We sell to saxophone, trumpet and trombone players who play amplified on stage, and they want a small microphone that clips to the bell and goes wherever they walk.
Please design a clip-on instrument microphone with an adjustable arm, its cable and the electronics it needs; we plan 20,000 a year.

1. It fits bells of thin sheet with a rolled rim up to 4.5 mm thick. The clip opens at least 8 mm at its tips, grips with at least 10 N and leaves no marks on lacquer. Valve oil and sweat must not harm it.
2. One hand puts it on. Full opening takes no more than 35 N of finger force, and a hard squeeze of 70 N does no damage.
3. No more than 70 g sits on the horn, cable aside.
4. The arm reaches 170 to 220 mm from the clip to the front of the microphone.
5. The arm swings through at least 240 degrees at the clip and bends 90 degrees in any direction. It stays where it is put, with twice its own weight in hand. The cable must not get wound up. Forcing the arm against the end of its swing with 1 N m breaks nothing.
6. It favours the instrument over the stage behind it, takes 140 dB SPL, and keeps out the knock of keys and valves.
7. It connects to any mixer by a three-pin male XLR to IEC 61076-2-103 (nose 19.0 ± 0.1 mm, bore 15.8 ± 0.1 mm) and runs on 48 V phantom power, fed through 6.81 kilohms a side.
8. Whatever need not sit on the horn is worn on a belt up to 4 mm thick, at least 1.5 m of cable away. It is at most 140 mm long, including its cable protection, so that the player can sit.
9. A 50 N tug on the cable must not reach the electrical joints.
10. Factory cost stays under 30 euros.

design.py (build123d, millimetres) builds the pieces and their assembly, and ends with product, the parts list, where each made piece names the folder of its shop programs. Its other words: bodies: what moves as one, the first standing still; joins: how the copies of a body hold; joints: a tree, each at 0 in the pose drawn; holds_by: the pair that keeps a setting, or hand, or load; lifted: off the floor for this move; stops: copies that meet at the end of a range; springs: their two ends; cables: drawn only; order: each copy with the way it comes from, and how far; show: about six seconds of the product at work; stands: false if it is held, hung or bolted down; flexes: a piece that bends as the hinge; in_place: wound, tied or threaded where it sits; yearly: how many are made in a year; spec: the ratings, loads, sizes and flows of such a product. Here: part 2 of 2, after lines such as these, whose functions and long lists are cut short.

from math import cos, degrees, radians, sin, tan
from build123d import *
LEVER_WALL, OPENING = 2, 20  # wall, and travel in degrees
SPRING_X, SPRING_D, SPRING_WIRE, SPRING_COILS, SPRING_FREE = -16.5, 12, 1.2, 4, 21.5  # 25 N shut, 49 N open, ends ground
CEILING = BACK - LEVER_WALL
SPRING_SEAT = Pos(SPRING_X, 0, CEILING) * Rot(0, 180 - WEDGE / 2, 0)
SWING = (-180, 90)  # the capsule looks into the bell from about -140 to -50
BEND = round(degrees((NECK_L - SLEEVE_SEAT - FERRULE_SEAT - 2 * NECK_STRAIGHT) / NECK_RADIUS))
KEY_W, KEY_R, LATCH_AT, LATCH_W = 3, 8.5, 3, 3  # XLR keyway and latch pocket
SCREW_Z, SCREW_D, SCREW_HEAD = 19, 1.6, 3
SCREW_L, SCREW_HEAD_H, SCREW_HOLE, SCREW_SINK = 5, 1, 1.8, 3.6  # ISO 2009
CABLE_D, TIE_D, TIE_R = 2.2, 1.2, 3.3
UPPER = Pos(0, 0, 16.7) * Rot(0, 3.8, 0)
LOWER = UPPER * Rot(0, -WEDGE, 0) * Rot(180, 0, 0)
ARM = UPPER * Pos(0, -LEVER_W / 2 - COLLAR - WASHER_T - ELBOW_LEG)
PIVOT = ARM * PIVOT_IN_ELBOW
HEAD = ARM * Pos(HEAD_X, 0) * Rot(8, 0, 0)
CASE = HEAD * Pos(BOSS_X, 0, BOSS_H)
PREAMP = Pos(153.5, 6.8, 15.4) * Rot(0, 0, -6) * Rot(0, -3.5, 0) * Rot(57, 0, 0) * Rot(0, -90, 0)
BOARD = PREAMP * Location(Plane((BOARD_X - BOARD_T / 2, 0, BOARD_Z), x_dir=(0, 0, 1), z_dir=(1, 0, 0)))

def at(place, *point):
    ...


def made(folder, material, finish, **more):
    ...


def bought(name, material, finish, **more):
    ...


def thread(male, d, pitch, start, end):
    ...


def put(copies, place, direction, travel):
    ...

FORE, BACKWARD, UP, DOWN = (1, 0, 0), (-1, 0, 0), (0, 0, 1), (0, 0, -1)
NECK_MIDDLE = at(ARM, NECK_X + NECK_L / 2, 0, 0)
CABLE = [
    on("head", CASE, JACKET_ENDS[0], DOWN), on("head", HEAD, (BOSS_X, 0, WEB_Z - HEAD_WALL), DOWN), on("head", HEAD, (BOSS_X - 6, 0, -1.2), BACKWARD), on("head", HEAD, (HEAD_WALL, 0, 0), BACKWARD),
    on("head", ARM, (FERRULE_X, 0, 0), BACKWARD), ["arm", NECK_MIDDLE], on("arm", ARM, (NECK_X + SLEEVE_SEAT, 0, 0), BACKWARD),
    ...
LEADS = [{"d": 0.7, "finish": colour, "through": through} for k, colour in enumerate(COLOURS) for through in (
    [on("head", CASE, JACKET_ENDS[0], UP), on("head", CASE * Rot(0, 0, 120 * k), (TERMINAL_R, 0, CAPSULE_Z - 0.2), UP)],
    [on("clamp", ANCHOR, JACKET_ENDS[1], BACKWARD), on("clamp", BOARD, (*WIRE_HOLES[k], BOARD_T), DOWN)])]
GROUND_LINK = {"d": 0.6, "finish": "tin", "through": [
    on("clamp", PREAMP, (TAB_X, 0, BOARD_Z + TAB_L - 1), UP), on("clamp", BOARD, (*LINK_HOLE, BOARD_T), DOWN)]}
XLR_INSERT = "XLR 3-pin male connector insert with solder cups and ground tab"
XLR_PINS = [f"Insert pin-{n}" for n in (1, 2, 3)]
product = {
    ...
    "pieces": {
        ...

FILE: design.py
        "Belt clip": made("belt_clip", "spring steel", "black paint", flexible=True),
        "Clip screw": {"bought": "ISO7045 M2x5", "finish": "blackened steel"},
        "Insert body": bought(XLR_INSERT, "PA6-GF30", "black plastic"),
        "Insert pin": bought(XLR_INSERT, "brass", "gold"),

        "Ground tab": bought(XLR_INSERT, "brass", "nickel", threads=thread(False, SCREW_D, 0.35, [KEY_R, 0, SCREW_Z], [KEY_R - 4.5, 0, SCREW_Z])),
        "Insert screw": bought("slotted countersunk screw ISO 2009 M1.6x5", "steel", "nickel", threads=thread(True, SCREW_D, 0.35, [0, 0, -SCREW_HEAD_H], [0, 0, -SCREW_L])),
        "Insulating wrap": made("insulating_wrap", "PET", "clear", flexible=True),
        "Circuit board": made("circuit_board", "FR4", "green"),
        "Boot": made("boot", "TPE", "black rubber"),
        "Cable anchor": bought("board-in crimp ferrule for 2.2 mm screened cable, two solder legs", "brass", "tin"),
        "Twist tie": bought("plastic-coated wire twist tie 1.2 x 80", "steel", "black plastic", flexible=True, grams=0.2),
    },
    "bodies": {
        "clamp": ["Upper lever-1", "Jaw pad-1", "Spacer-1", "Shim-1"],
        "jaw": ["Lower lever-1", "Jaw pad-2"],
        "arm": ["Elbow-1", "Pivot-1", "Elbow cover-1", "Thrust washer-1", "Disc spring-1", "Disc spring-2", "Pivot nut-1", "Strain relief-1", "Cable stop-1", "Sleeve-1", "Gooseneck-1"],
        "head": ["Ferrule-1", "Isolator-1", "Head shell-1", "Head cover-1", "Capsule base-1", "Capsule case-1", "Cable stop-2", "Capsule-1", "Screen-1"],
    },
    "joins": [
        ["Jaw pad-1", "Upper lever-1", "glue"], ["Jaw pad-2", "Lower lever-1", "glue"],
        ["Elbow-1", "Pivot-1", "overmould"], ["Elbow cover-1", "Elbow-1", "glue"], ["Strain relief-1", "Pivot nut-1", "snap"],
        ["Sleeve-1", "Elbow-1", "glue"], ["Gooseneck-1", "Sleeve-1", "glue"], ["Ferrule-1", "Gooseneck-1", "glue"],
        ["Isolator-1", "Ferrule-1", "glue"], ["Isolator-1", "Head shell-1", "glue"], ["Isolator-1", "Head cover-1", "glue"],
        ["Head cover-1", "Head shell-1", "glue"], ["Capsule base-1", "Head shell-1", "glue"], ["Cable stop-2", "Capsule base-1", "glue"],
        ["Capsule case-1", "Capsule base-1", "glue"], ["Pivot nut-1", "Pivot-1", "glue"], ["Insert screw-1", "Ground tab-1", "glue"],  # removable thread lock
        *[["Circuit board-1", pin, "solder"] for pin in (*XLR_PINS, "Cable anchor-1")], *[[contact, "Insert body-1", "press"] for contact in ("Ground tab-1", *XLR_PINS)],
        ["Belt clip-1", "Barrel-1", "clamp"], ["Boot-1", "Rear cap-1", "snap"],
        ["Stop washer-1", "Rear cap-1", "glue"], ["Cable stop-3", "Stop washer-1", "glue"],
    ],
    "joints": [
        {"name": "open", "type": "hinge", "on": "clamp", "moves": "jaw", "at": at(UPPER, 0, 0, 0), "axis": [0, 1, 0], "range": [0, OPENING]},
        # Most of the friction lies between thrust washer and collar, which the same springs press together
        {"name": "swivel", "type": "hinge", "on": "clamp", "moves": "arm", "at": at(UPPER, 0, 0, 0), "axis": [0, -1, 0], "range": SWING, "lifted": True, "holds_by": ["Disc spring-1", "Shim-1"]},
        # The gooseneck bends any way, along its whole length, and stays by the friction of its coils
        {"name": "bend", "type": "hinge", "on": "arm", "moves": "head", "at": NECK_MIDDLE, "axis": [0, -1, 0], "range": [-BEND, BEND], "lifted": True, "flexes": "Gooseneck-1"},
    ],
    "stops": [
        {"joint": "open", "at": 0, "between": ["Jaw pad-1", "Jaw pad-2"]}, {"joint": "open", "at": OPENING, "between": ["Lower lever-1", "Upper lever-1"]},
        *[{"joint": "swivel", "at": end, "between": ["Elbow-1", "Upper lever-1"]} for end in SWING],
    ],
    "springs": [{"copy": "Clamp spring-1", "from": ["clamp", at(UPPER, SPRING_X, 0, CEILING)], "to": ["jaw", at(LOWER, SPRING_X, 0, CEILING)]}],
    "cables": [{"d": CABLE_D, "finish": "black rubber", "through": CABLE}, *LEADS, GROUND_LINK],
    "order": [
        {"put": ["Upper lever-1"]}, put("Jaw pad-1", UPPER, FORE, 15), put("Clamp spring-1", UPPER * SPRING_SEAT, UP, 15),
        {"group": "jaw", "steps": [{"put": ["Lower lever-1"]}, put("Jaw pad-2", LOWER, FORE, 15), put("Spacer-1", PIVOT, UP, 16)]}, put("@jaw", UPPER * SPRING_SEAT, UP, 20),
        {"group": "elbow", "steps": [{"put": ["Pivot-1"]}, put("Elbow-1", PIVOT, DOWN, 12), put("Thrust washer-1", PIVOT, UP, 26)]},  # moulded over the pivot, not pushed on
        put("@elbow", PIVOT, DOWN, 30), *[put(copy, PIVOT, UP, 8) for copy in ("Shim-1", "Disc spring-1", "Disc spring-2")],
        {"group": "nut", "steps": [{"put": ["Pivot nut-1"]}, put("Strain relief-1", PIVOT, DOWN, 36)]}, put("@nut", PIVOT, UP, 6),
        put("Sleeve-1", ARM, FORE, 12), put("Gooseneck-1", ARM, FORE, 10), put("Ferrule-1", ARM, FORE, 10), put("Isolator-1", ARM, FORE, 8),
        # The cable is now threaded through relief, pivot, stop, arm, head shell and base; capsule, board and ground link are soldered before they go in
        # The case is loaded face down; the base turns round the cable, and is potted to its stop afterwards
        {"group": "base", "steps": [{"put": ["Capsule base-1"]}, put("Cable stop-2", CASE, UP, 8)]},
        {"group": "cartridge", "steps": [{"put": ["Capsule case-1"]}, *[put(copy, CASE, DOWN, 10) for copy in ("Screen-1", "Capsule-1", "@base")]]},
        {"group": "head", "steps": [{"put": ["Head shell-1"]}, put("@cartridge", CASE, UP, 8), put("Head cover-1", HEAD, DOWN, 6)]},
        put("@head", ARM, FORE, 8), put("Cable stop-1", ARM, BACKWARD, 10), put("Elbow cover-1", ARM, BACKWARD, 8),
        {"group": "insert", "steps": [{"put": ["Insert body-1", "Ground tab-1", *XLR_PINS]}, put("Circuit board-1", PREAMP, UP, 10), put("Cable anchor-1", BOARD, UP, 6)]},
        # Boot, cap and barrel are slid onto the cable before it is soldered
        {"group": "cap", "steps": [{"put": ["Rear cap-1"]}, put("Boot-1", PREAMP, UP, 8), put("Stop washer-1", PREAMP, DOWN, 30), put("Cable stop-3", PREAMP, DOWN, 30)]},
        {"group": "preamp", "steps": [{"put": ["Barrel-1"]}, put("Belt clip-1", PREAMP, UP, 62), put("Insulating wrap-1", PREAMP, UP, 52), put("@insert", PREAMP, DOWN, 76),
                                      put("Insert screw-1", PREAMP, FORE, 8), put("@cap", PREAMP, UP, 10), put("Clip screw-1", PREAMP, BACKWARD, 8)]},
        {"put": ["@preamp"], "from": UP, "travel": 30},
        {"put": ["Twist tie-1", "Twist tie-2"], "in_place": "tied"},
    ],
    "show": [
        {"move": {"open": OPENING}, "seconds": 0.8}, {"move": {"open": 0}, "seconds": 0.6}, {"move": {"swivel": 60}, "seconds": 1},
        {"move": {"swivel": -100}, "seconds": 1.6}, {"move": {"bend": 90}, "seconds": 1.2}, {"move": {"swivel": 0, "bend": 0}, "seconds": 1.2},
    ],
    "stands": False,  # it hangs on the bell
    "spec": {"volts": 48, "watts": 0.1, "loads": [{"joint": "open", "newtons": 70}, {"joint": "swivel", "newton_metres": 1}]},
}
